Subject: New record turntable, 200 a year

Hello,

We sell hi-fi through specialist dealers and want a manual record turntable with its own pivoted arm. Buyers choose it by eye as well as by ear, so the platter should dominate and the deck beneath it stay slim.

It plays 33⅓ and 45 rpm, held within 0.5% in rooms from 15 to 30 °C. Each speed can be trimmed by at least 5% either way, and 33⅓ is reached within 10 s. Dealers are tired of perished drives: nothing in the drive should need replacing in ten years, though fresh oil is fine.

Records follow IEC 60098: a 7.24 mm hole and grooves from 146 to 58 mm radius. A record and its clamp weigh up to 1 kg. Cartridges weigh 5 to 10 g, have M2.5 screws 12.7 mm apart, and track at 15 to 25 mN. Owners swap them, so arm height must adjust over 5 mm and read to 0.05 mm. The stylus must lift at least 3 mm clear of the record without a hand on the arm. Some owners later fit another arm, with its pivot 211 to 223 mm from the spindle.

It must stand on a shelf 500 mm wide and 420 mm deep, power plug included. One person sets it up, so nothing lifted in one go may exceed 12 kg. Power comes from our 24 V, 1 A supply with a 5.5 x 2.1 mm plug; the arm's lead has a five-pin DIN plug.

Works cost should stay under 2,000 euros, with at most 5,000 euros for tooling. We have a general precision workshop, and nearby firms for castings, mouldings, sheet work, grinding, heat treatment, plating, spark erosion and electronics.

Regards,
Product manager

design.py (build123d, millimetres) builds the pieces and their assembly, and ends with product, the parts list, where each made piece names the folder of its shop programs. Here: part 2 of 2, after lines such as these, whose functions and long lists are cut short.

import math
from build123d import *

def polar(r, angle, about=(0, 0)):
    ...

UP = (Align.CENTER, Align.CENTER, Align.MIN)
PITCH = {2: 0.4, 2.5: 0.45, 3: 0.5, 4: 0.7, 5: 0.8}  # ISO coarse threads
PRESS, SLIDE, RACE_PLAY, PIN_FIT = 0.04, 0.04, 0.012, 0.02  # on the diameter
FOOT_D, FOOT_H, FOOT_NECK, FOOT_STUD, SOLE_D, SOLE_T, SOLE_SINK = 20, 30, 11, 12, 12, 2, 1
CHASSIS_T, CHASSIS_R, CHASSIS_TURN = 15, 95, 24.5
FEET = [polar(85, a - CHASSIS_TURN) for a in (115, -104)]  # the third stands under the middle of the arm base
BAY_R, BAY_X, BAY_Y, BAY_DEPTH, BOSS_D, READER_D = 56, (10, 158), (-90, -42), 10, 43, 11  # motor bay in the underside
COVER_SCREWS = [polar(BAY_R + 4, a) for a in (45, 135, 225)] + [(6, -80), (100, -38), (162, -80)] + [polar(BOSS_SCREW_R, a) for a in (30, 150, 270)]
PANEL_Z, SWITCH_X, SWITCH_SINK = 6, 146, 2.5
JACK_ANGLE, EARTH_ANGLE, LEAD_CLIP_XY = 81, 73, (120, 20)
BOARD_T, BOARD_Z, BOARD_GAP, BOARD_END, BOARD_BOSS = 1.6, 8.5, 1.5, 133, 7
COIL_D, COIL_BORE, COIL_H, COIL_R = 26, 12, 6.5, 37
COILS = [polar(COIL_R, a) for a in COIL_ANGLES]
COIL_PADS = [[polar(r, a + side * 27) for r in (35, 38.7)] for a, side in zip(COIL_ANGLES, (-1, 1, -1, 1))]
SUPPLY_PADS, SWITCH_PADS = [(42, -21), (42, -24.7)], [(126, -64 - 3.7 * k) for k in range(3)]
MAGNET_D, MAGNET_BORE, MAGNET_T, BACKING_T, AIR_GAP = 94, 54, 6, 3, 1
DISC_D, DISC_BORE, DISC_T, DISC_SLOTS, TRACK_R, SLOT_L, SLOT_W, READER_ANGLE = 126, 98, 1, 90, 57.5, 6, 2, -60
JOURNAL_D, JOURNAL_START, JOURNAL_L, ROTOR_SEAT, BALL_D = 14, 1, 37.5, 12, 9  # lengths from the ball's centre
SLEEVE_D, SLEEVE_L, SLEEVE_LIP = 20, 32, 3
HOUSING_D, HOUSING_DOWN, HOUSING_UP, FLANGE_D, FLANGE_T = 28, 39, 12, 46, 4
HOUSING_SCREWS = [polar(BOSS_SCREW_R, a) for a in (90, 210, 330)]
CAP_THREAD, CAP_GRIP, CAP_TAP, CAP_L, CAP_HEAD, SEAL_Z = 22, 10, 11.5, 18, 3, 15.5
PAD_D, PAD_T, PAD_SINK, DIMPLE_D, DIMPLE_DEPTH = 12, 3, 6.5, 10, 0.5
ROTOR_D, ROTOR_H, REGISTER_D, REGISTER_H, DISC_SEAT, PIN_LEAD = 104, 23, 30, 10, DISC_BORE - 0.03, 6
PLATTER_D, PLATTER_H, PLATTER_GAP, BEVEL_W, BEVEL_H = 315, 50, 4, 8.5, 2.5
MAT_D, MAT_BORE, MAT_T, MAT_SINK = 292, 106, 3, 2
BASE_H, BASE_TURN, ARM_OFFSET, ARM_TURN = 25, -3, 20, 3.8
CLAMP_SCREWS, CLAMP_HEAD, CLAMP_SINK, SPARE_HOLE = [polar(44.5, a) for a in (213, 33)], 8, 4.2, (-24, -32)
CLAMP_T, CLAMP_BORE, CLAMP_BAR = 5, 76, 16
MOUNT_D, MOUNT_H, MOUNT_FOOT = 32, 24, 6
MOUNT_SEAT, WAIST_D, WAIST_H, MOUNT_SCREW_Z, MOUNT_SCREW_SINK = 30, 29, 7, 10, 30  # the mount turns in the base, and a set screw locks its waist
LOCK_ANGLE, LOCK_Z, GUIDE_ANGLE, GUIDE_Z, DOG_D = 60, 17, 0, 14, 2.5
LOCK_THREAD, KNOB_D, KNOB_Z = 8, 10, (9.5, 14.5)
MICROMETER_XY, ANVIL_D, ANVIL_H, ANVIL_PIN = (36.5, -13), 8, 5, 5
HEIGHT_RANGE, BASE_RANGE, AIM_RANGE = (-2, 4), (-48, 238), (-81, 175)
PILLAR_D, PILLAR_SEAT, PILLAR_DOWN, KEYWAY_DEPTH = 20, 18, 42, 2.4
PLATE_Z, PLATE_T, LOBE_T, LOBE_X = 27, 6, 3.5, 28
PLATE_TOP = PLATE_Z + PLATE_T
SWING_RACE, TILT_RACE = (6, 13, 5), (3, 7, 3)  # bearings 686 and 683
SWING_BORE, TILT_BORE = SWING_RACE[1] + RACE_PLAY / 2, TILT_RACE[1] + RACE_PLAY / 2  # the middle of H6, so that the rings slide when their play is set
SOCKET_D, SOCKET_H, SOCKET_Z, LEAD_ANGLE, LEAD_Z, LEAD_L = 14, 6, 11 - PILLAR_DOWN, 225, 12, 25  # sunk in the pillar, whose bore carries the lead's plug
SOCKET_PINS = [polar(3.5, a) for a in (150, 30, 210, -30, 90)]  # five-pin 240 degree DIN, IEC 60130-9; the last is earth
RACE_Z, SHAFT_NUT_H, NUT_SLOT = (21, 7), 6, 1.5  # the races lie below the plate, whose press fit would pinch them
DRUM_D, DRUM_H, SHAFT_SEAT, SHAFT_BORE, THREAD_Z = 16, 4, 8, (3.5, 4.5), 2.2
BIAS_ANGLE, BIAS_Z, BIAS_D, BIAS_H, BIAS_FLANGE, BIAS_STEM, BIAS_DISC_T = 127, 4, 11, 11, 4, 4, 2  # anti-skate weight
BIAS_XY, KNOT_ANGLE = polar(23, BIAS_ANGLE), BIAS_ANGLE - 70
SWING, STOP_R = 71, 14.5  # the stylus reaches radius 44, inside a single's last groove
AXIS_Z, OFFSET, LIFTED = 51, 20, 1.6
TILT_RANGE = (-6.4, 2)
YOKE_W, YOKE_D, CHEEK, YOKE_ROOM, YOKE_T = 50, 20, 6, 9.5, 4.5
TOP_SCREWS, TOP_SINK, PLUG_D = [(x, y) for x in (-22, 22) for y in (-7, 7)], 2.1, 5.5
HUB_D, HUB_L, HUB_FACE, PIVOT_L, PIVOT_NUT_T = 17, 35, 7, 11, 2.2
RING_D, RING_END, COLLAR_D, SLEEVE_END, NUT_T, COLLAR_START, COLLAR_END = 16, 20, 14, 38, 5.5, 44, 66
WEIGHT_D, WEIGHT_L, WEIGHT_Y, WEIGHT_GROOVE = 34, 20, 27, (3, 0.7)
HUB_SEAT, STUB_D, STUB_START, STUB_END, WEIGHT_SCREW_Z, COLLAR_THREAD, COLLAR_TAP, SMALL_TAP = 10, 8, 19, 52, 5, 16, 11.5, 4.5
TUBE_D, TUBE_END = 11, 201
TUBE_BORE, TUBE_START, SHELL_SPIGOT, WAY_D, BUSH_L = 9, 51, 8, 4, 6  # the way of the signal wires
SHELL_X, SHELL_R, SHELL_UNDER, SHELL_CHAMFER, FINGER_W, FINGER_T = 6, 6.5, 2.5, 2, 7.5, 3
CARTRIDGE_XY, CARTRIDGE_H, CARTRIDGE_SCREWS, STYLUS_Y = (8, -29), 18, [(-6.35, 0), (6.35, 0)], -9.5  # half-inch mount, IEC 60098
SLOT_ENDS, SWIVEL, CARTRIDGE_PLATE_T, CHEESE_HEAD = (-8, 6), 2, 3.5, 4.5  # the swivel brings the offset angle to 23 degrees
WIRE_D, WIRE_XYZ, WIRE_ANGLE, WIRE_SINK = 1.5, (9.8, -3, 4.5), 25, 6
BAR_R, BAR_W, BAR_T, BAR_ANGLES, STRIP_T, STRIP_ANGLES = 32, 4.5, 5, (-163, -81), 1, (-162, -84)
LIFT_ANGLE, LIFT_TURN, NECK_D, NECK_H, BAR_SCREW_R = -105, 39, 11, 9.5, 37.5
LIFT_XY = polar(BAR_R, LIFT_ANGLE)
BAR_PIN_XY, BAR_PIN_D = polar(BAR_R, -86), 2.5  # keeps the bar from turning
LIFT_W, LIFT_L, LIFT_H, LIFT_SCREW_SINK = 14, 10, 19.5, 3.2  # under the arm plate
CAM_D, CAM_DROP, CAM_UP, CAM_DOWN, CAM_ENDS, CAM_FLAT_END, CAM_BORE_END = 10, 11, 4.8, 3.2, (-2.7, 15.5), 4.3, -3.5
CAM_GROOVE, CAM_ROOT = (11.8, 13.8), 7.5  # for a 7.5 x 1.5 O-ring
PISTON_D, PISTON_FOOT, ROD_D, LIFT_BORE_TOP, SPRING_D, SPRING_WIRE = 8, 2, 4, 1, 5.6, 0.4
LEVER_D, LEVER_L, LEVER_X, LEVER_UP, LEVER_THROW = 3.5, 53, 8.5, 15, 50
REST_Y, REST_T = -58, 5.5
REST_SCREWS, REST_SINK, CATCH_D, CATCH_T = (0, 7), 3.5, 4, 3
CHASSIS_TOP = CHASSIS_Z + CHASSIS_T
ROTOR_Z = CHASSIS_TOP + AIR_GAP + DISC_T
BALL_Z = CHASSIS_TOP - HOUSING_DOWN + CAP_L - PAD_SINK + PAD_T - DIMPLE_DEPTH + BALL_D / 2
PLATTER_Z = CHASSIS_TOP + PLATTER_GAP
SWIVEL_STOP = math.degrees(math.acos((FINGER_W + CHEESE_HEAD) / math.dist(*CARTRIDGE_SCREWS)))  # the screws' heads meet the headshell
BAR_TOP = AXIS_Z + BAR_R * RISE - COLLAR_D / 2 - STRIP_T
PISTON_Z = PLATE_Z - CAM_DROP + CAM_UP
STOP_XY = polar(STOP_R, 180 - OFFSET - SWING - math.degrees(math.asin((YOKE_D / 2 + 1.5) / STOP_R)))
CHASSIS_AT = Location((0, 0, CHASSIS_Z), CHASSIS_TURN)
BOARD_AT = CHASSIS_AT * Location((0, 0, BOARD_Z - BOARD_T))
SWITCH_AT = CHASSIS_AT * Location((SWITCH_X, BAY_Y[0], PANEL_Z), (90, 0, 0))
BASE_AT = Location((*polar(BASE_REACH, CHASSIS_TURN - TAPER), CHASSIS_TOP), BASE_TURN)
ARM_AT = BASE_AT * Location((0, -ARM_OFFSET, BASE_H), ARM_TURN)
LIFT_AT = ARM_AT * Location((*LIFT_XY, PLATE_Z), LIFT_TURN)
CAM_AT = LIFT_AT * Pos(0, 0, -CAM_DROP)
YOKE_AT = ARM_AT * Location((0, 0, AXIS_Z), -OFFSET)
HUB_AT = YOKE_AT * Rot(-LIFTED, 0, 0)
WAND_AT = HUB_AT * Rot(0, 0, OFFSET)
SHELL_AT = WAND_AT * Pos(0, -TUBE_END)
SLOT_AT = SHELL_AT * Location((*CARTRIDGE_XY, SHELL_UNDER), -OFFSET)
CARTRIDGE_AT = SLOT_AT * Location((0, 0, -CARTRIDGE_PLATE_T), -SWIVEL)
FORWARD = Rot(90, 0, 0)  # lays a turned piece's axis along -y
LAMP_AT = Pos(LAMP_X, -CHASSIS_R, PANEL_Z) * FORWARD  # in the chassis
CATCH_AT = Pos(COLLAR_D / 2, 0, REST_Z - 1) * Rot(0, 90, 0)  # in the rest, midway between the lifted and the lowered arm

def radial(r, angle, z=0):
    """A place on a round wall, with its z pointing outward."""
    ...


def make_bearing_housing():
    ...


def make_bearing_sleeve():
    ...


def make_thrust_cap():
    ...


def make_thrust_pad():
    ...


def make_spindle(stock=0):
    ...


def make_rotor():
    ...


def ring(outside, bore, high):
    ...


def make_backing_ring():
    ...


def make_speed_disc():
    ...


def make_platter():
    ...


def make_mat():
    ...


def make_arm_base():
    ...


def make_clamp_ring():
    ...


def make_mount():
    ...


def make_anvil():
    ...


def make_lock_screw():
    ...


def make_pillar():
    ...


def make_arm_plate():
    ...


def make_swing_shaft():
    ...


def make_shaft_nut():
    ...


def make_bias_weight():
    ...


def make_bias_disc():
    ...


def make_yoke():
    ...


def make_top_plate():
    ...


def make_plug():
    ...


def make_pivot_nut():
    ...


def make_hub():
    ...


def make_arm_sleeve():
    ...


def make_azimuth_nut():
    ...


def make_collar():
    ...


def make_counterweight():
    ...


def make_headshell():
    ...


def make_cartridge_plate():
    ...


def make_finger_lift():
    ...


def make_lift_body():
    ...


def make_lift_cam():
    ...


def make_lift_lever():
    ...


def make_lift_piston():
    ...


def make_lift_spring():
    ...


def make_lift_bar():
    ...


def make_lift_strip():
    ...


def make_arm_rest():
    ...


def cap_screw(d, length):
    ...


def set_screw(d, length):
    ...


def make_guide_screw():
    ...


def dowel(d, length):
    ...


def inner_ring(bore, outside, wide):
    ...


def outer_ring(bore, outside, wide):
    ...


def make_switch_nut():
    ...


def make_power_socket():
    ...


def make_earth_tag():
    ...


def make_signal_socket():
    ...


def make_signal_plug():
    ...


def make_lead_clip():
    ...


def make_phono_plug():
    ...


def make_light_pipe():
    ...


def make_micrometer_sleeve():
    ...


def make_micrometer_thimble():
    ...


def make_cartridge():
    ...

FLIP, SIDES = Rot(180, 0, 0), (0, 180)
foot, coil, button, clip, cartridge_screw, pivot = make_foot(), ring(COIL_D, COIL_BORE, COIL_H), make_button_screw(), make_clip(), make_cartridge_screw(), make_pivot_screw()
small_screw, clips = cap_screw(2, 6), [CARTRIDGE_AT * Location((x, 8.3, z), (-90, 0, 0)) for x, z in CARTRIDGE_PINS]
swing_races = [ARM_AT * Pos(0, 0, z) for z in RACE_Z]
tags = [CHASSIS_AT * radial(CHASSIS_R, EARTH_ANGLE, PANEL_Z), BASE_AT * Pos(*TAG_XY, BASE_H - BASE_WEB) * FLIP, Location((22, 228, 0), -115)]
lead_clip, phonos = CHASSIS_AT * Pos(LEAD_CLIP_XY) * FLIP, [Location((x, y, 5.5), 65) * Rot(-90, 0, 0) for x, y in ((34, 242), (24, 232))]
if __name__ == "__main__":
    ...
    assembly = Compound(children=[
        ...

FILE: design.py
        SWITCH_AT * Pos(0, 0, CHASSIS_R + BAY_Y[0] - SWITCH_SINK) * make_switch_nut(),  # Switch nut-1
        CHASSIS_AT * radial(CHASSIS_R, JACK_ANGLE, PANEL_Z) * make_power_socket(),  # Power socket-1
        *[place * make_earth_tag() for place in tags],  # Earth tag
        *[place * Pos(0, 0, 0.5) * button for place in tags[:2]],  # Earth screw
        CHASSIS_AT * LAMP_AT * make_light_pipe(),  # Light pipe-1
        CHASSIS_AT * Pos(0, 0, CHASSIS_T) * make_bearing_housing(),  # Bearing housing-1
        *[CHASSIS_AT * Pos(*p, CHASSIS_T + FLANGE_T) * cap_screw(3, 10) for p in HOUSING_SCREWS],  # Housing screw
        Pos(0, 0, CHASSIS_TOP + HOUSING_UP) * make_bearing_sleeve(),  # Bearing sleeve-1
        Pos(0, 0, CHASSIS_TOP - HOUSING_DOWN) * make_thrust_cap(),  # Thrust cap-1
        Pos(0, 0, CHASSIS_TOP - HOUSING_DOWN + SEAL_Z) * Torus(9.25, 0.75),  # Cap seal-1
        Pos(0, 0, BALL_Z - BALL_D / 2 + DIMPLE_DEPTH - PAD_T) * make_thrust_pad(),  # Thrust pad-1
        Pos(0, 0, BALL_Z) * Sphere(BALL_D / 2),  # Thrust ball-1
        Pos(0, 0, BALL_Z) * make_spindle(),  # Spindle-1
        Pos(0, 0, ROTOR_Z) * make_rotor(),  # Rotor-1
        Pos(0, 0, CHASSIS_TOP + AIR_GAP + MAGNET_T) * make_backing_ring(),  # Backing ring-1
        Pos(0, 0, CHASSIS_TOP + AIR_GAP) * ring(MAGNET_D, MAGNET_BORE, MAGNET_T),  # Ring magnet-1
        Pos(0, 0, ROTOR_Z - DISC_T) * make_speed_disc(),  # Speed disc-1
        Pos(0, 0, PLATTER_Z) * make_platter(),  # Platter-1
        Pos(0, 0, PLATTER_Z + PLATTER_H - MAT_SINK) * make_mat(),  # Mat-1
        BASE_AT * make_arm_base(),  # Arm base-1
        BASE_AT * Pos(0, 0, -CHASSIS_T - CLAMP_T) * make_clamp_ring(),  # Clamp ring-1
        *[BASE_AT * Pos(*p, BASE_H - CLAMP_SINK) * cap_screw(4, 40) for p in CLAMP_SCREWS],  # Clamp screw
        ARM_AT * make_mount(),  # Mount-1
        ARM_AT * radial(WAIST_D / 2 + 12, -ARM_TURN, -MOUNT_SCREW_Z) * set_screw(5, 12),  # Mount screw-1
        ARM_AT * Pos(*MICROMETER_XY, MOUNT_FOOT) * make_anvil(),  # Anvil-1
        ARM_AT * radial((PILLAR_D - SLIDE) / 2, LOCK_ANGLE, LOCK_Z) * make_lock_screw(),  # Lock screw-1
        ARM_AT * radial(MOUNT_D / 2 + 0.2, GUIDE_ANGLE, GUIDE_Z) * make_guide_screw(),  # Guide screw-1
        ARM_AT * Rot(0, 0, GUIDE_ANGLE) * make_pillar(),  # Pillar-1
        ARM_AT * Pos(0, 0, SOCKET_Z) * make_signal_socket(),  # Signal socket-1
        ARM_AT * radial(SOCKET_D / 2 + 2.5, 0, SOCKET_Z + SOCKET_H / 2) * set_screw(2.5, 3),  # Socket screw-1
        ARM_AT * Pos(0, 0, -PILLAR_DOWN) * make_signal_plug(),  # Signal plug-1
        lead_clip * make_lead_clip(),  # Lead clip-1
        lead_clip * Pos(0, 0, 1) * button,  # Clip screw-1
        *[place * make_phono_plug() for place in phonos],  # Phono plug
        ARM_AT * Pos(0, 0, PLATE_Z) * make_arm_plate(),  # Arm plate-1
        ARM_AT * Pos(*STOP_XY, PLATE_Z) * dowel(3, 12),  # Stop pin-1
        ARM_AT * Pos(*MICROMETER_XY, PLATE_TOP) * make_micrometer_sleeve(),  # Micrometer sleeve-1
        ARM_AT * Pos(*MICROMETER_XY, PLATE_TOP) * make_micrometer_thimble(),  # Micrometer thimble-1
        ARM_AT * Pos(*MICROMETER_XY, PLATE_TOP - LOBE_T - 4) * ring(10, 6, 4),  # Micrometer nut-1
        *[place * outer_ring(*SWING_RACE) for place in swing_races],  # Swing outer ring
        *[place * inner_ring(*SWING_RACE) for place in swing_races],  # Swing inner ring
        ARM_AT * Pos(0, 0, PLATE_TOP) * make_swing_shaft(),  # Swing shaft-1
        ARM_AT * Pos(0, 0, RACE_Z[1]) * make_shaft_nut(),  # Shaft nut-1
        ARM_AT * Pos(*BIAS_XY, PLATE_Z) * ring(2.95, 1, PLATE_T),  # Eyelet-1
        ARM_AT * Pos(*BIAS_XY, BIAS_Z) * make_bias_weight(),  # Bias weight-1
        *[ARM_AT * Pos(*BIAS_XY, BIAS_Z + BIAS_FLANGE + k * BIAS_DISC_T) * make_bias_disc() for k in range(3)],  # Bias disc
        YOKE_AT * make_yoke(),  # Yoke-1
        YOKE_AT * Pos(0, 0, YOKE_ROOM) * make_top_plate(),  # Top plate-1
        YOKE_AT * Pos(0, 0, YOKE_ROOM) * make_plug(),  # Plug-1
        *[YOKE_AT * Pos(*p, YOKE_ROOM + YOKE_T - TOP_SINK) * small_screw for p in TOP_SCREWS],  # Top screw
        *[YOKE_AT * radial(HUB_L / 2, a) * pivot for a in SIDES],  # Pivot screw
        *[YOKE_AT * radial(YOKE_W / 2, a) * make_pivot_nut() for a in SIDES],  # Pivot nut
        *[YOKE_AT * radial(HUB_L / 2 - TILT_RACE[2], a) * inner_ring(*TILT_RACE) for a in SIDES],  # Tilt inner ring
        *[HUB_AT * radial(HUB_L / 2 - TILT_RACE[2], a) * outer_ring(*TILT_RACE) for a in SIDES],  # Tilt outer ring
        HUB_AT * make_hub(),  # Hub-1

        WAND_AT * FORWARD * make_arm_sleeve(),  # Arm sleeve-1
        WAND_AT * Pos(0, -SLEEVE_END) * FORWARD * Rot(0, 0, 15) * make_azimuth_nut(),  # Azimuth nut-1
        WAND_AT * Pos(0, -COLLAR_START) * FORWARD * make_collar(),  # Collar-1
        WAND_AT * Pos(0, -TUBE_START) * FORWARD * ring(TUBE_D, TUBE_BORE, TUBE_END - TUBE_START),  # Arm tube-1
        WAND_AT * Pos(0, WEIGHT_Y + WEIGHT_L / 2) * FORWARD * make_counterweight(),  # Counterweight-1
        WAND_AT * Pos(0, WEIGHT_Y + WEIGHT_L / 2 - WEIGHT_SCREW_Z) * radial((STUB_D - SLIDE) / 2 + 10, 0) * set_screw(4, 10),  # Weight screw-1
        SHELL_AT * make_headshell(),  # Headshell-1
        *[place * ring(WAY_D, 2, BUSH_L) for place in (HUB_AT * Pos(0, 0, -2.3) * FLIP, SHELL_AT * FORWARD)],  # Wire bush
        SHELL_AT * Location(WIRE_XYZ, WIRE_ANGLE) * Pos(-WIRE_SINK, 0) * make_finger_lift(),  # Finger lift-1
        CARTRIDGE_AT * make_cartridge_plate(),  # Cartridge plate-1

        SLOT_AT * Pos(0, 0, FINGER_T) * button,  # Plate screw-1
        CARTRIDGE_AT * make_cartridge(),  # Cartridge-1
        *[CARTRIDGE_AT * Location((*p, CARTRIDGE_PLATE_T), -40) * cartridge_screw for p in CARTRIDGE_SCREWS],  # Cartridge screw
        clips[0] * clip,  # White clip-1
        clips[1] * clip,  # Red clip-1
        clips[2] * clip,  # Blue clip-1
        clips[3] * clip,  # Green clip-1
        LIFT_AT * make_lift_body(),  # Lift body-1
        LIFT_AT * Pos(LIFT_L, 0, PLATE_T - LIFT_SCREW_SINK) * cap_screw(3, 8),  # Lift screw-1
        CAM_AT * make_lift_cam(),  # Lift cam-1
        CAM_AT * radial(sum(CAM_GROOVE) / 2, 0) * Torus(CAM_ROOT / 2 + 0.75, 0.75),  # Cam ring-1
        CAM_AT * Pos(LEVER_X, 0) * Rot(90 - LEVER_UP, 0, 0) * make_lift_lever(),  # Lift lever-1
        ARM_AT * Pos(*LIFT_XY, PISTON_Z) * make_lift_piston(),  # Lift piston-1
        ARM_AT * Pos(*LIFT_XY, PISTON_Z + PISTON_FOOT) * make_lift_spring(),  # Lift spring-1
        ARM_AT * Pos(0, 0, BAR_TOP) * make_lift_bar(),  # Lift bar-1
        ARM_AT * Pos(0, 0, BAR_TOP) * make_lift_strip(),  # Lift strip-1
        ARM_AT * Pos(*BAR_PIN_XY, BAR_TOP - 14.5) * dowel(BAR_PIN_D, 14),  # Bar pin-1
        ARM_AT * radial(BAR_R + (ROD_D - SLIDE) / 2 + 3, LIFT_ANGLE, BAR_TOP - BAR_T / 2) * set_screw(2.5, 3),  # Bar screw-1
        ARM_AT * Pos(0, REST_Y, PLATE_TOP) * make_arm_rest(),  # Arm rest-1
        ARM_AT * Pos(0, REST_Y, PLATE_TOP) * CATCH_AT * Cylinder(CATCH_D / 2, CATCH_T, align=UP),  # Rest magnet-1
        *[ARM_AT * Pos(x, REST_Y, PLATE_Z + REST_SINK) * FLIP * small_screw for x in REST_SCREWS],  # Rest screw
    ])

    def copies(piece, count):
        return [f"{piece}-{k + 1}" for k in range(count)]

    def at(place, *xyz):
        return tuple((place * Pos(*xyz)).position) if xyz else tuple(place.position)

    def way(place, *xyz):
        return tuple(Vector(at(place, *xyz)) - place.position)

    def made(material, finish, *names):
        return {name: {"folder": name.lower().replace(" ", "_"), "material": material, "finish": finish} for name in names}

    def bought(name, material, finish, grams, **more):
        return {"bought": name, "material": material, "finish": finish, "grams": grams, **more}

    def thread(male, d, pitch, start, end, *places):
        return [{"male": male, "d": d, "pitch": pitch, "from": at(place, 0, 0, start), "to": at(place, 0, 0, end)} for place in places or [Location()]]

    ALUMINIUM, STAINLESS, BRASS, ANODISED = "aluminium 6061-T6", "stainless steel 303", "brass C360", "#232427 anodised aluminium"
    COLOURS = "White", "Red", "Blue", "Green"
    MICROMETER, SWITCH = "micrometer head, 6.5 mm travel, with clamp nut", "toggle switch ON-OFF-ON 28 V 3 A, M5 bushing"
    pieces = {
        **made(ALUMINIUM, ANODISED, "Chassis", "Platter", "Arm base", "Bearing housing", "Rotor"),
        **made(ALUMINIUM, "polished aluminium", "Mount", "Arm plate", "Yoke", "Top plate", "Hub", "Arm sleeve", "Azimuth nut", "Lift body", "Lift bar", "Arm rest"),
        **made(ALUMINIUM, "aluminium", "Headshell", "Cartridge plate"),
        **made(STAINLESS, "stainless steel", "Foot", "Anvil", "Lock screw", "Pillar", "Swing shaft", "Bias weight", "Plug", "Counterweight", "Lift cam"),
        **made("stainless steel 430", "stainless steel", "Collar"),
        **made("aluminium 7075-T6", "polished aluminium", "Lift lever"),
        **made(BRASS, "brass", "Thrust cap", "Shaft nut", "Lift piston"),
        **made("aluminium 5052-H32", ANODISED, "Motor cover"),
        **made("mild steel S235", "zinc steel", "Backing ring", "Clamp ring"),
        **made("stainless steel 304", "stainless steel", "Speed disc", "Bias disc", "Lift spring"),
        **made("stainless spring steel 301", "stainless steel", "Finger lift"),
        **made("case-hardening steel 16MnCr5", "blackened steel", "Spindle"),
        **made("free-cutting steel 11SMnPb30", "blackened steel", "Pivot screw", "Pivot nut"),
        **made("phosphor bronze", "bronze", "Bearing sleeve"),
        **made("acetal (POM)", "white plastic", "Thrust pad"),
        **made("acrylic", "#48494c plastic", "Mat"),
        **made("rubber", "black rubber", "Lift strip"),
        **made("FR4", "green plastic", "Motor board"),
        "Slab": bought("polished granite slab 300 x 300 x 30", "granite", "#15170f plastic", 7800),
        "Ring magnet": bought("bonded neodymium ring magnet 94 x 54 x 6, 8 poles on its face", "bonded NdFeB", "dark grey plastic", 165),
        "Coil": bought("self-bonded air coil 26 x 12 x 6.5, 2200 turns, 200 ohm", "copper", "copper", 13),
        "Speed switch": bought(SWITCH, "brass", "blackened steel", 2, threads=thread(True, 5, 0.5, 0, 5)),
        "Speed switch lever": bought(SWITCH, "brass", "chrome", 1),
        "Switch nut": bought("slotted ring nut M5 x 0.5", "brass", "blackened steel", 0.5, threads=thread(False, 5, 0.5, 0, 2)),
        "Power socket": {"bought": "JACK 5.5x2.1"},
        "Guide screw": bought("dog point set screw ISO 4028 M4 x 8, thread lock", "stainless steel 304", "stainless steel", 0.5, threads=thread(True, 4, 0.7, 0, -6)),
        "Stop pin": bought("hardened dowel pin ISO 8734 3 x 12", "stainless steel 420", "stainless steel", 0.7),
        "Eyelet": bought("ceramic thread eyelet 3 x 1 x 6", "ceramic", "white plastic", 0.15),
        "Wire bush": bought("silicone sleeve 4.5 x 2.5 x 6, squeezed into its hole", "silicone", "black rubber", 0.07),
        "Earth tag": bought("solder tag M3", "brass", "tin", 0.2),
        "Signal socket": bought("five-pin DIN tonearm socket, its metal rim on the earth pin", "PBT-GF30", "black plastic", 2),
        "Signal plug": bought("right-angle five-pin DIN plug of a tonearm lead", "PVC", "black plastic", 12),
        "Phono plug": bought("phono plug of a tonearm lead", "brass", "nickel", 10),
        "Lead clip": bought("P-clip for 7 mm cable", "steel", "zinc steel", 1.5),
        "Light pipe": bought("light pipe for a 4 mm hole, 6 long, with a frosted head", "PC", "clear", 0.1),
        "Foot pad": {"bought": "FOOT 12x2"},
        "Rest magnet": {"bought": "MAGNET 4x3"},
        "Weight screw": bought("nylon-tipped set screw M4 x 10", "stainless steel 304", "stainless steel", 0.7, threads=thread(True, 4, 0.7, 0, -9)),
        "Micrometer sleeve": bought(MICROMETER, "steel", "stainless steel", 12, threads=thread(True, 6, 0.5, -9, -3) + thread(False, 3.5, 0.5, 8, 20)),
        "Micrometer thimble": bought(MICROMETER, "steel", "stainless steel", 14, threads=thread(True, 3.5, 0.5, 2, 26)),
        "Micrometer nut": bought("clamp nut M6 x 0.5", "steel", "blackened steel", 1.5, threads=thread(False, 6, 0.5, 0, 4)),
        "Arm tube": bought("roll-wrapped carbon fibre tube 11 x 9 x 150", "carbon fibre", "#1d1f1e plastic", 7.3),
        "Cartridge": bought("moving-coil cartridge 0.4 mV, half-inch mount", "aluminium", "black plastic", 6.5, threads=thread(False, 2.5, 0.45, 0, -5, *map(Pos, CARTRIDGE_SCREWS))),
        "Cartridge screw": bought("slotted cheese head screw ISO 1207 M2.5 x 8, brass", "brass", "brass", 0.5, threads=thread(True, 2.5, 0.45, 0, -8)),
        **{f"{colour} clip": bought("cartridge clip 1.2 mm with sleeve", "brass", f"{colour.lower()} plastic", 0.08) for colour in COLOURS},
        **{name: {"bought": size, "finish": "black rubber" if "ORING" in size else "stainless steel"} for size, names in {
            "ISO7380 M3x6": ("Cover screw", "Board screw", "Earth screw", "Clip screw", "Plate screw"), "ISO4762 M2x6": ("Top screw", "Rest screw"),
            "ISO4762 M3x8": ("Lift screw",), "ISO4762 M3x10": ("Housing screw",), "ISO4026 M5x12": ("Mount screw",), "ISO4762 M4x40": ("Clamp screw",),
            "ISO4026 M2.5x3": ("Bar screw", "Socket screw"), "ISO4035 M8x1": ("Foot nut",),
            "ISO2338 2.5x14": ("Bar pin",), "BALL 9": ("Thrust ball",), "ORING 17x1.5": ("Cap seal",), "ORING 7.5x1.5": ("Cam ring",),
            "BEARING 686": ("Swing outer ring", "Swing inner ring"), "BEARING 683": ("Tilt outer ring", "Tilt inner ring")}.items() for name in names},
    }
    pieces["Cap seal"]["material"] = pieces["Cam ring"]["material"] = "rubber NBR"
    for name, threads in {
        "Foot": thread(True, 8, 1, 1.5 - FOOT_NECK, FOOT_STUD), "Chassis": thread(False, 8, 1, 0, CHASSIS_T, *map(Pos, FEET)), "Clamp ring": thread(False, 8, 1, 0, CLAMP_T),
        "Thrust cap": thread(True, CAP_THREAD, 1, 2, CAP_GRIP), "Bearing housing": thread(False, CAP_THREAD, 1, -HOUSING_DOWN, CAP_TAP - HOUSING_DOWN),
        "Lock screw": thread(True, 4, 0.7, 0, LOCK_THREAD), "Mount": thread(False, 4, 0.7, 0, -6, radial(MOUNT_D / 2, LOCK_ANGLE, LOCK_Z)),
        "Pivot screw": thread(True, 4, 0.5, 0, PIVOT_L), "Pivot nut": thread(False, 4, 0.5, 0, PIVOT_NUT_T), "Yoke": thread(False, 4, 0.5, 0, -CHEEK, *[radial(YOKE_W / 2, a) for a in SIDES]),
        "Collar": thread(True, 10, 0.75, -COLLAR_THREAD, -1.5), "Azimuth nut": thread(False, 10, 0.75, 0, NUT_T), "Arm sleeve": thread(False, 10, 0.75, SLEEVE_END - COLLAR_TAP, SLEEVE_END),
        "Swing shaft": thread(True, 6, 0.75, -SHAFT_NUT_H, 1.5, Pos(0, 0, RACE_Z[1] - PLATE_TOP)), "Shaft nut": thread(False, 6, 0.75, -SHAFT_NUT_H, 0),
    }.items():
        pieces[name]["threads"] = threads

    X, Y, Z, DOWN = (1, 0, 0), (0, 1, 0), (0, 0, 1), (0, 0, -1)
    LOCK_AT, GUIDE_AT = ARM_AT * radial(MOUNT_D / 2, LOCK_ANGLE, LOCK_Z), ARM_AT * radial(MOUNT_D / 2, GUIDE_ANGLE, GUIDE_Z)
    ahead, behind, front = way(WAND_AT, 0, -1, 0), way(WAND_AT, *Y), way(SWITCH_AT, *Z)
    above, below, tilt_axis = way(WAND_AT, *Z), way(WAND_AT, *DOWN), way(YOKE_AT, *X)
    clip_names = [f"{colour} clip-1" for colour in COLOURS]

    def put(names, side, travel, **more):
        return {"put": [names] if isinstance(names, str) else names, "from": side, "travel": travel, **more}

    def group(name, first, *steps):
        return {"group": name, "steps": [{"put": [first]}, *steps]}

    def joint(name, kind, on, moves, place, axis, span=None, **more):
        return {"name": name, "type": kind, "on": on, "moves": moves, "at": place, "axis": axis, **({"range": span} if span else {}), **more}

    def cable(d, finish, *through):
        return {"d": d, "finish": finish, "through": [[body, at(place, *xyz), way(place, *heading)] for body, place, xyz, heading in through]}

    LEFT, FORE, JACK_AT, wire_z = (-1, 0, 0), (0, -1, 0), CHASSIS_AT * radial(CHASSIS_R, JACK_ANGLE, PANEL_Z), 4.5 + BOARD_T - BOARD_Z
    solder_z, lead_end, ORIGIN = SOCKET_Z + SOCKET_H + 1.5, ARM_AT * radial(LEAD_L, LEAD_ANGLE, -PILLAR_DOWN - LEAD_Z), Location()
    cables = [
        # anti-skate thread; it winds on to the drum as the arm swings in
        cable(0.2, "white plastic", ("yoke", ARM_AT, (*polar(DRUM_D / 2 - 0.4, KNOT_ANGLE), PLATE_TOP + THREAD_Z), (*polar(1, KNOT_ANGLE + 90), 0)),
              ("pillar", ARM_AT, (*BIAS_XY, PLATE_TOP), DOWN), ("bias", ARM_AT, (*BIAS_XY, BIAS_Z + BIAS_H), DOWN)),
        # signal wires: clip, tube, hub, hollow shaft, socket; a drop of silicone in the headshell's bush takes a pull on the clips
        *[cable(0.3, f"{colour.lower()} plastic", ("pickup", clip_at, (0, 0, 11), Z), ("tube", SHELL_AT, (u + 4, -12, v - 2), LEFT), ("tube", SHELL_AT, (u, -7, v), Y), ("arm", WAND_AT, (u, -4, v), Y),
                ("arm", WAND_AT, (u, v, -2.3), DOWN), ("yoke", ARM_AT, (u, v, AXIS_Z - YOKE_ROOM), DOWN), ("pillar", ARM_AT, (u, v, 0.5), DOWN), ("pillar", ARM_AT, (*pin, solder_z), DOWN))
          for colour, clip_at, (u, v), pin in zip(COLOURS, clips, [polar(0.5, a) for a in (135, 45, 225, 315)], SOCKET_PINS)],
        # the arm's earth wire, bonded into the end of the sleeve's bore with silver epoxy, which also bonds the tube to collar and headshell
        cable(0.3, "black plastic", ("arm", WAND_AT, (0, 2.5, 0), FORE), ("arm", WAND_AT, (0, 0, -2.3), DOWN), ("yoke", ARM_AT, (0, 0, AXIS_Z - YOKE_ROOM), DOWN),
              ("pillar", ARM_AT, (0, 0, 0.5), DOWN), ("pillar", ARM_AT, (*SOCKET_PINS[4], solder_z), DOWN)),
        # the arm's lead to the amplifier: two screened cores and the earth wire, slack between plug and clip
        *[cable(d, "black rubber", ("pillar", lead_end, (u, v, 0), Z), ("frame", ORIGIN, (155, 12 - v, 46 - u), LEFT), ("frame", lead_clip, (v - 9, 0, 4 + u), FORE),
                ("frame", ORIGIN, (70 - v, 175, 36 - u), (-1, 4, -1)), ("frame", end, start, heading))
          for d, u, v, end, start, heading in ((3, -0.8, -1.5, phonos[0], (0, 0, 0), Z), (3, -0.8, 1.5, phonos[1], (0, 0, 0), Z), (1.5, 1.5, 0, tags[2], (0, -7, 0.5), Y))],
        # earth lead from the arm base to the chassis, slack so that the base can turn
        cable(1.2, "black rubber", ("base", tags[1], (0, -7, 0.5), Z), ("base", tags[1], (0, -7, 27), Z), ("frame", ORIGIN, (181, 142, 55), Y),
              ("frame", ORIGIN, (128, 197, 55), (-4, 1, 0)), ("frame", tags[0], (0, -7, 0.5), DOWN)),
        # supply, switch and coil leads
        *[cable(1.2, f"{colour} plastic", ("frame", JACK_AT, (0, -side, -13), DOWN), ("frame", JACK_AT, (0, -side, BAY_R - CHASSIS_R), DOWN), ("frame", BOARD_AT, (34 + side, 5, wire_z), FORE),
                ("frame", BOARD_AT, (*pad, 0), Z)) for colour, side, pad in zip(("red", "black"), (1.5, -1.5), SUPPLY_PADS)],
        *[cable(1, "grey plastic", ("frame", SWITCH_AT, (x, 0, -11), DOWN), ("frame", BOARD_AT, (BOARD_END + 2, pad[1], wire_z), LEFT), ("frame", BOARD_AT, (*pad, 0), Z))
          for x, pad in zip((2.5, 0, -2.5), SWITCH_PADS)],
        *[cable(0.3, "copper", ("frame", BOARD_AT, (*coil_side, BOARD_T + 0.6), (pad[0] - xy[0], pad[1] - xy[1], 0)), ("frame", BOARD_AT, (*pad, BOARD_T), DOWN))
          for xy, pads in zip(COILS, COIL_PADS) for pad in pads for coil_side in [polar(COIL_D / 2, math.degrees(math.atan2(pad[1] - xy[1], pad[0] - xy[0])), xy)]],
    ]

    product = {
        "name": "Direct-drive turntable with carbon tonearm",
        "yearly": 200,
        "pieces": pieces,
        "bodies": {
            "frame": ["Slab-1"],
            "platter": ["Spindle-1", "Rotor-1", "Backing ring-1", "Ring magnet-1", "Speed disc-1", "Platter-1", "Mat-1"],
            "toggle": ["Speed switch lever-1"],
            "base": ["Arm base-1", "Clamp ring-1", *copies("Clamp screw", 2), "Mount screw-1", "Earth tag-2", "Earth screw-2", "Foot-3", "Foot nut-3", "Foot pad-3"],
            "mount": ["Mount-1", "Anvil-1", "Guide screw-1"],
            "lock": ["Lock screw-1"],
            "pillar": ["Pillar-1", "Signal socket-1", "Socket screw-1", "Signal plug-1", "Arm plate-1", "Stop pin-1", "Eyelet-1", "Micrometer sleeve-1", "Micrometer nut-1", *copies("Swing outer ring", 2),
                       "Lift body-1", "Lift screw-1", "Lift spring-1", "Arm rest-1", "Rest magnet-1", *copies("Rest screw", 2)],
            "thimble": ["Micrometer thimble-1"],
            "yoke": [*copies("Swing inner ring", 2), "Swing shaft-1", "Shaft nut-1", "Yoke-1", "Top plate-1", "Plug-1", *copies("Top screw", 4),
                     *copies("Pivot screw", 2), *copies("Pivot nut", 2), *copies("Tilt inner ring", 2)],
            "arm": ["Hub-1", *copies("Tilt outer ring", 2), "Arm sleeve-1", "Wire bush-1"],
            "tube": ["Azimuth nut-1", "Collar-1", "Arm tube-1", "Headshell-1", "Wire bush-2", "Finger lift-1"],
            "pickup": ["Cartridge plate-1", "Plate screw-1", "Cartridge-1", *copies("Cartridge screw", 2), *clip_names],
            "weight": ["Counterweight-1", "Weight screw-1"],
            "bias": ["Bias weight-1", *copies("Bias disc", 3)],
            "lever": ["Lift cam-1", "Cam ring-1", "Lift lever-1"],
            "piston": ["Lift piston-1", "Lift bar-1", "Lift strip-1", "Bar pin-1", "Bar screw-1"],
        },
        "joins": [  # the ball races are slip fits, shut in between their shoulders by the shaft's nut and the pivot screws
            *[[name, "Slab-1", "rests"] for name in copies("Foot pad", 2)], ["Platter-1", "Rotor-1", "rests"],
            *[[pad, name, "glue"] for pad, name in zip(copies("Foot pad", 3), copies("Foot", 3))],
            *[[name, under, "rests"] for name, under in zip(copies("Bias disc", 3), ["Bias weight-1", *copies("Bias disc", 2)])],
            *[[name, "Motor board-1", "glue"] for name in copies("Coil", 4)],
            *[[a + "-1", b + "-1", "glue"] for a, b in [("Mat", "Platter"), ("Backing ring", "Rotor"), ("Ring magnet", "Backing ring"), ("Speed disc", "Rotor"), ("Rest magnet", "Arm rest"),
                                                        ("Plug", "Top plate"), ("Arm tube", "Collar"), ("Headshell", "Arm tube"), ("Finger lift", "Headshell"), ("Lift strip", "Lift bar"),
                                                        ("Eyelet", "Arm plate"), ("Lift lever", "Lift cam"), ("Light pipe", "Chassis")]],
            *[[name, "Yoke-1", "glue"] for name in copies("Pivot screw", 2)], ["Shaft nut-1", "Swing shaft-1", "glue"],  # threads, with thread lock once the play is set
            *[[a + "-1", b + "-1", "press"] for a, b in [("Bearing sleeve", "Bearing housing"), ("Spindle", "Rotor"), ("Anvil", "Mount"), ("Pillar", "Arm plate"),
                                                         ("Stop pin", "Arm plate"), ("Swing shaft", "Yoke"), ("Arm sleeve", "Hub"), ("Bar pin", "Lift bar")]],
            ["Wire bush-1", "Hub-1", "press"], ["Wire bush-2", "Headshell-1", "press"],
            *[[name, "Cartridge-1", "press"] for name in clip_names], ["Signal plug-1", "Signal socket-1", "press"],  # sprung sockets that pull off by hand
        ],

        "joints": [
            joint("spin", "hinge", "frame", "platter", (0, 0, BALL_Z), DOWN, lifts_off=True),
            joint("speed", "hinge", "frame", "toggle", at(SWITCH_AT, 0, 0, 2.5), Z, [-16, 16], holds_by=["Speed switch-1", "Speed switch lever-1"]),
            # The base sets 209 to 245 from pivot to spindle, and the mount is then turned back to aim the arm.
            # Neither has a stop: each range is what clears platter, record pin and foot while the other stands
            joint("reach", "hinge", "frame", "base", at(BASE_AT), Z, BASE_RANGE, holds_by=["Clamp ring-1", "Chassis-1"]),
            joint("aim", "hinge", "base", "mount", at(ARM_AT), Z, AIM_RANGE, holds_by=["Mount screw-1", "Mount-1"]),
            joint("lock", "screw", "mount", "lock", at(LOCK_AT), way(LOCK_AT, *Z), [0, 9 * 360], pitch=PITCH[4], comes_out=True),
            joint("height", "slide", "mount", "pillar", at(ARM_AT), Z, HEIGHT_RANGE, after={"lock": 180}, holds_by=["Lock screw-1", "Pillar-1"]),
            joint("micrometer", "screw", "pillar", "thimble", at(ARM_AT, *MICROMETER_XY, PLATE_TOP), DOWN, [720 * h for h in HEIGHT_RANGE], pitch=0.5, after={"lock": 180}),
            joint("swing", "hinge", "pillar", "yoke", at(ARM_AT), DOWN, [0, SWING]),  # the rest's magnet holds it at 0
            # Down, a record stops the arm at 1.6, its rest at 2, and elsewhere the lowered strip at 3. Up, the rest's hook stops it at -0.6, and the
            # counterweight meets the arm plate first over the last grooves, or when it is set far forward, at -2 to -6
            joint("tilt", "hinge", "yoke", "arm", at(YOKE_AT), tilt_axis, TILT_RANGE, after={"swing": 20}),
            joint("balance", "slide", "arm", "weight", at(WAND_AT), behind, [STUB_START - WEIGHT_Y, STUB_END - WEIGHT_Y], comes_out=True, holds_by=["Weight screw-1", "Arm sleeve-1"]),
            joint("azimuth", "screw", "arm", "tube", at(WAND_AT), ahead, [-10, 10], pitch=0.75, holds_by=["Azimuth nut-1", "Arm sleeve-1"]),  # as used: its thread has no stop
            joint("align", "turn-slide", "tube", "pickup", at(SLOT_AT), way(SLOT_AT, *Y), {"slide": SLOT_ENDS, "turn": [SWIVEL - SWIVEL_STOP, SWIVEL + SWIVEL_STOP]}, about=above,
                  holds_by=["Plate screw-1", "Headshell-1"]),
            joint("bias", "cord", "pillar", "bias", at(ARM_AT, *BIAS_XY, PLATE_TOP), DOWN, [BIAS_Z + BIAS_H - PLATE_Z, 0]),
            joint("cue", "hinge", "pillar", "lever", at(CAM_AT), way(CAM_AT, *X), [0, LEVER_THROW], holds_by=["Cam ring-1", "Lift body-1"]),
            joint("lift", "slide", "pillar", "piston", at(LIFT_AT), Z, [CAM_DOWN - CAM_UP, 0.1]),  # as the cam moves it: a pull raises it until the spring is solid
        ],
        "stops": [
            *[{"joint": "height", "at": h, "between": ["Pillar-1", "Guide screw-1"]} for h in HEIGHT_RANGE],
            {"joint": "swing", "at": 0, "between": ["Collar-1", "Arm rest-1"]}, {"joint": "swing", "at": SWING, "between": ["Yoke-1", "Stop pin-1"]},
            {"joint": "tilt", "at": TILT_RANGE[0], "between": ["Arm sleeve-1", "Top plate-1"]},
            {"joint": "balance", "at": STUB_START - WEIGHT_Y, "between": ["Counterweight-1", "Arm sleeve-1"]},
            *[{"joint": "align.slide", "at": y, "between": ["Plate screw-1", "Headshell-1"]} for y in SLOT_ENDS],
            *[{"joint": "cue", "at": a, "between": ["Lift lever-1", "Lift body-1"]} for a in (0, LEVER_THROW)],
        ],
        "couples": [{"follows": "bias", "drive": "swing", "ratio": -math.radians(DRUM_D / 2 - 0.4), "drum": "Swing shaft-1"}],
        "followers": [
            {"joint": "height", "between": ["Micrometer thimble-1", "Anvil-1"], "toward": -1},
            {"joint": "lift", "between": ["Lift piston-1", "Lift cam-1"], "toward": -1},
            {"joint": "tilt", "between": ["Arm sleeve-1", "Lift strip-1"], "toward": 1},
        ],
        "springs": [{"copy": "Lift spring-1", "from": ["piston", at(ARM_AT, *LIFT_XY, PISTON_Z + PISTON_FOOT)], "to": ["pillar", at(LIFT_AT, 0, 0, LIFT_BORE_TOP)]}],
        "cables": cables,
        "order": [
            {"put": ["Slab-1"]},
            group("tonearm", "Pillar-1", put("Arm plate-1", Z, 10), put(["Stop pin-1", "Eyelet-1"], Z, 10),
                  put(["Swing outer ring-1", "Swing inner ring-1"], Z, 14), put(["Swing outer ring-2", "Swing inner ring-2"], DOWN, 56),
                  group("lift", "Lift body-1", put("Lift spring-1", DOWN, 28), put("Lift piston-1", DOWN, 40),
                        group("cam", "Lift cam-1", put("Cam ring-1", way(CAM_AT, *X), 5)), put("@cam", way(CAM_AT, *X), 25), put("Lift lever-1", way(CAM_AT * Rot(90 - LEVER_UP, 0, 0), *Z), 12)),
                  put("@lift", DOWN, 22), put("Lift screw-1", Z, 12),
                  group("bar", "Lift bar-1", put("Bar pin-1", DOWN, 6), put("Lift strip-1", Z, 3)), put("@bar", Z, 18), put("Bar screw-1", way(ARM_AT, *polar(1, LIFT_ANGLE), 0), 6),
                  group("gimbal", "Yoke-1", put("Swing shaft-1", DOWN, 8),
                        group("wand", "Hub-1", *[put([f"Tilt outer ring-{k}", f"Tilt inner ring-{k}"], way(YOKE_AT, side, 0, 0), 5) for k, side in ((1, 1), (2, -1))],
                              put("Arm sleeve-1", ahead, 65), put("Wire bush-1", below, 8),
                              group("tube", "Collar-1", put("Azimuth nut-1", behind, 18), put("Arm tube-1", ahead, 18), put("Headshell-1", ahead, 10), put("Wire bush-2", ahead, 8),
                                    put("Finger lift-1", way(WAND_AT, *polar(1, WIRE_ANGLE), 0), 10)),
                              put("@tube", ahead, 12)),
                        put("@wand", Z, 25), *[put(f"Pivot {piece}-{k}", way(YOKE_AT, side, 0, 0), 12) for piece in ("screw", "nut") for k, side in ((1, 1), (2, -1))],
                        put("Top plate-1", Z, 5), put(copies("Top screw", 4), Z, 10), put("Plug-1", Z, 6)),
                  put("@gimbal", Z, 45), put("Shaft nut-1", DOWN, 52), put("Signal socket-1", DOWN, 20), put("Socket screw-1", way(ARM_AT, *X), 5),
                  group("rest", "Arm rest-1", put("Rest magnet-1", way(ARM_AT, *X), 5)), put("@rest", way(ARM_AT, *X), 20), put(copies("Rest screw", 2), DOWN, 12),
                  put(["Micrometer sleeve-1", "Micrometer thimble-1"], Z, 30), put("Micrometer nut-1", DOWN, 18),
                  group("anti-skate", "Bias weight-1", *[put(name, Z, 8) for name in copies("Bias disc", 3)]), put("@anti-skate", DOWN, 20)),
            group("deck", "Chassis-1",
                  group("bearing", "Bearing housing-1", put("Bearing sleeve-1", Z, 35),
                        group("cap", "Thrust cap-1", put("Thrust pad-1", Z, 5), put("Cap seal-1", Z, 5)), put("@cap", DOWN, 20)),
                  put("@bearing", Z, 45), put(copies("Housing screw", 3), Z, 22),
                  {"put": ["Speed switch-1", "Speed switch lever-1"], "path": [way(SWITCH_AT, 0, 0, -18), (0, 0, -12)]}, put(["Switch nut-1", "Light pipe-1"], front, 16),
                  put("Power socket-1", way(JACK_AT, *Z), 15), put("Earth tag-1", way(tags[0], *Z), 5), put("Earth screw-1", way(tags[0], *Z), 8),
                  group("stator", "Motor board-1", put(copies("Coil", 4), Z, 8)), put("@stator", DOWN, 45), put(copies("Board screw", 5), DOWN, 15),
                  put("Motor cover-1", DOWN, 30), put(copies("Cover screw", len(COVER_SCREWS)), DOWN, 8),
                  group("base", "Arm base-1", put("Earth tag-2", DOWN, 22), put("Earth screw-2", DOWN, 28),
                        group("mount", "Mount-1", put("Anvil-1", Z, 8)), put("@mount", Z, 22), put("Mount screw-1", way(BASE_AT, *X), 45)),
                  put("@base", Z, 20), put("Clamp ring-1", DOWN, 35), put(copies("Clamp screw", 2), Z, 45),
                  *[step for k in (1, 2, 3) for step in (group(f"foot {k}", f"Foot-{k}", put(f"Foot nut-{k}", Z, 23), put(f"Foot pad-{k}", DOWN, 3)), put(f"@foot {k}", DOWN, 19))],
                  put("@tonearm", Z, 70), put("Guide screw-1", way(GUIDE_AT, *Z), 10), put("Lock screw-1", way(LOCK_AT, *Z), 10),
                  put(["Signal plug-1", "Lead clip-1"], DOWN, 15), put("Clip screw-1", DOWN, 8)),
            put("@deck", Z, 10), put([*copies("Phono plug", 2), "Earth tag-3"], Z, 10),
            put("Thrust ball-1", Z, 50),
            group("rotor", "Rotor-1", put("Spindle-1", DOWN, 80), put("Backing ring-1", DOWN, 40), put("Ring magnet-1", DOWN, 40), put("Speed disc-1", DOWN, 30)),
            put("@rotor", Z, 45),
            group("platter", "Platter-1", put("Mat-1", Z, 5)), put("@platter", Z, 70),
            group("pickup", "Cartridge-1", put("Cartridge plate-1", above, 5), put(copies("Cartridge screw", 2), above, 10), put(clip_names, way(CARTRIDGE_AT, *Y), 6)),
            put("@pickup", below, 15), put("Plate screw-1", above, 8),
            put("Counterweight-1", behind, 30), put("Weight screw-1", way(WAND_AT, *X), 15),
        ],
        "tolerances": {name: {"features": [{"at": p if isinstance(p, tuple) else (0, 0, p), "d": d, "size": size} for p, d, size in fits]} for name, fits in {
            # press fits have twice the interference that the two faces stray together; the ball races slide, with 0 to 0.02 of play
            "Bearing sleeve": [(-SLEEVE_L / 2, SLEEVE_D + PRESS, "js7")], "Bearing housing": [(0, SLEEVE_D, "JS7")], "Spindle": [(JOURNAL_L + 10, ROTOR_SEAT + PRESS, "js6")],
            "Rotor": [(-DISC_T / 2, DISC_SEAT, "js6")], "Speed disc": [(DISC_T / 2, DISC_BORE, "JS7")],
            "Pillar": [(PLATE_Z + PLATE_T / 2, PILLAR_SEAT + PRESS, "js7"), *[(z + 2, SWING_BORE, "JS6") for z in RACE_Z]],
            "Swing shaft": [(DRUM_H + YOKE_T / 2, SHAFT_SEAT + PRESS, "js7"), (RACE_Z[0] - PLATE_TOP, SWING_RACE[0] - RACE_PLAY, "js6")],
            "Hub": [((x * (HUB_L / 2 - 1), 0, 0), TILT_BORE, "JS6") for x in (-1, 1)], "Pivot screw": [(-1, TILT_RACE[0] - RACE_PLAY, "js6")],
            "Arm plate": [(PLATE_T / 2, PILLAR_SEAT, "JS7")], "Anvil": [(-2, ANVIL_PIN + PRESS, "js7")], "Arm sleeve": [(-5, HUB_SEAT + PRESS, "js7")]}.items()},
        "carries": [{"on": ["Mat-1"], "newtons": 12}],  # a record and its clamp
        # 11 W at most, while 0.09 N m runs the platter up to 33 1/3 rpm in 6 s; 2 W in play
        "spec": {"volts": 24, "watts": 11, "rpm": 45, "work": [{"drive": "cue", "by": "finger", "out": "lift", "travel": CAM_UP - CAM_DOWN, "newtons": 0.2}]},
        "show": [
            {"move": {"speed": 16}, "light": True, "seconds": 0.5},
            {"move": {"spin": 300, "swing": 46}, "seconds": 1.5, "steady": True},
            {"move": {"spin": 500, "cue": LEVER_THROW}, "seconds": 1, "steady": True},
            {"move": {"spin": 900, "swing": 67}, "seconds": 2, "steady": True},
            {"move": {"spin": 1000, "cue": 0}, "seconds": 0.5, "steady": True},
            {"move": {"spin": 1200, "swing": 0}, "seconds": 1, "steady": True},
        ],
    }
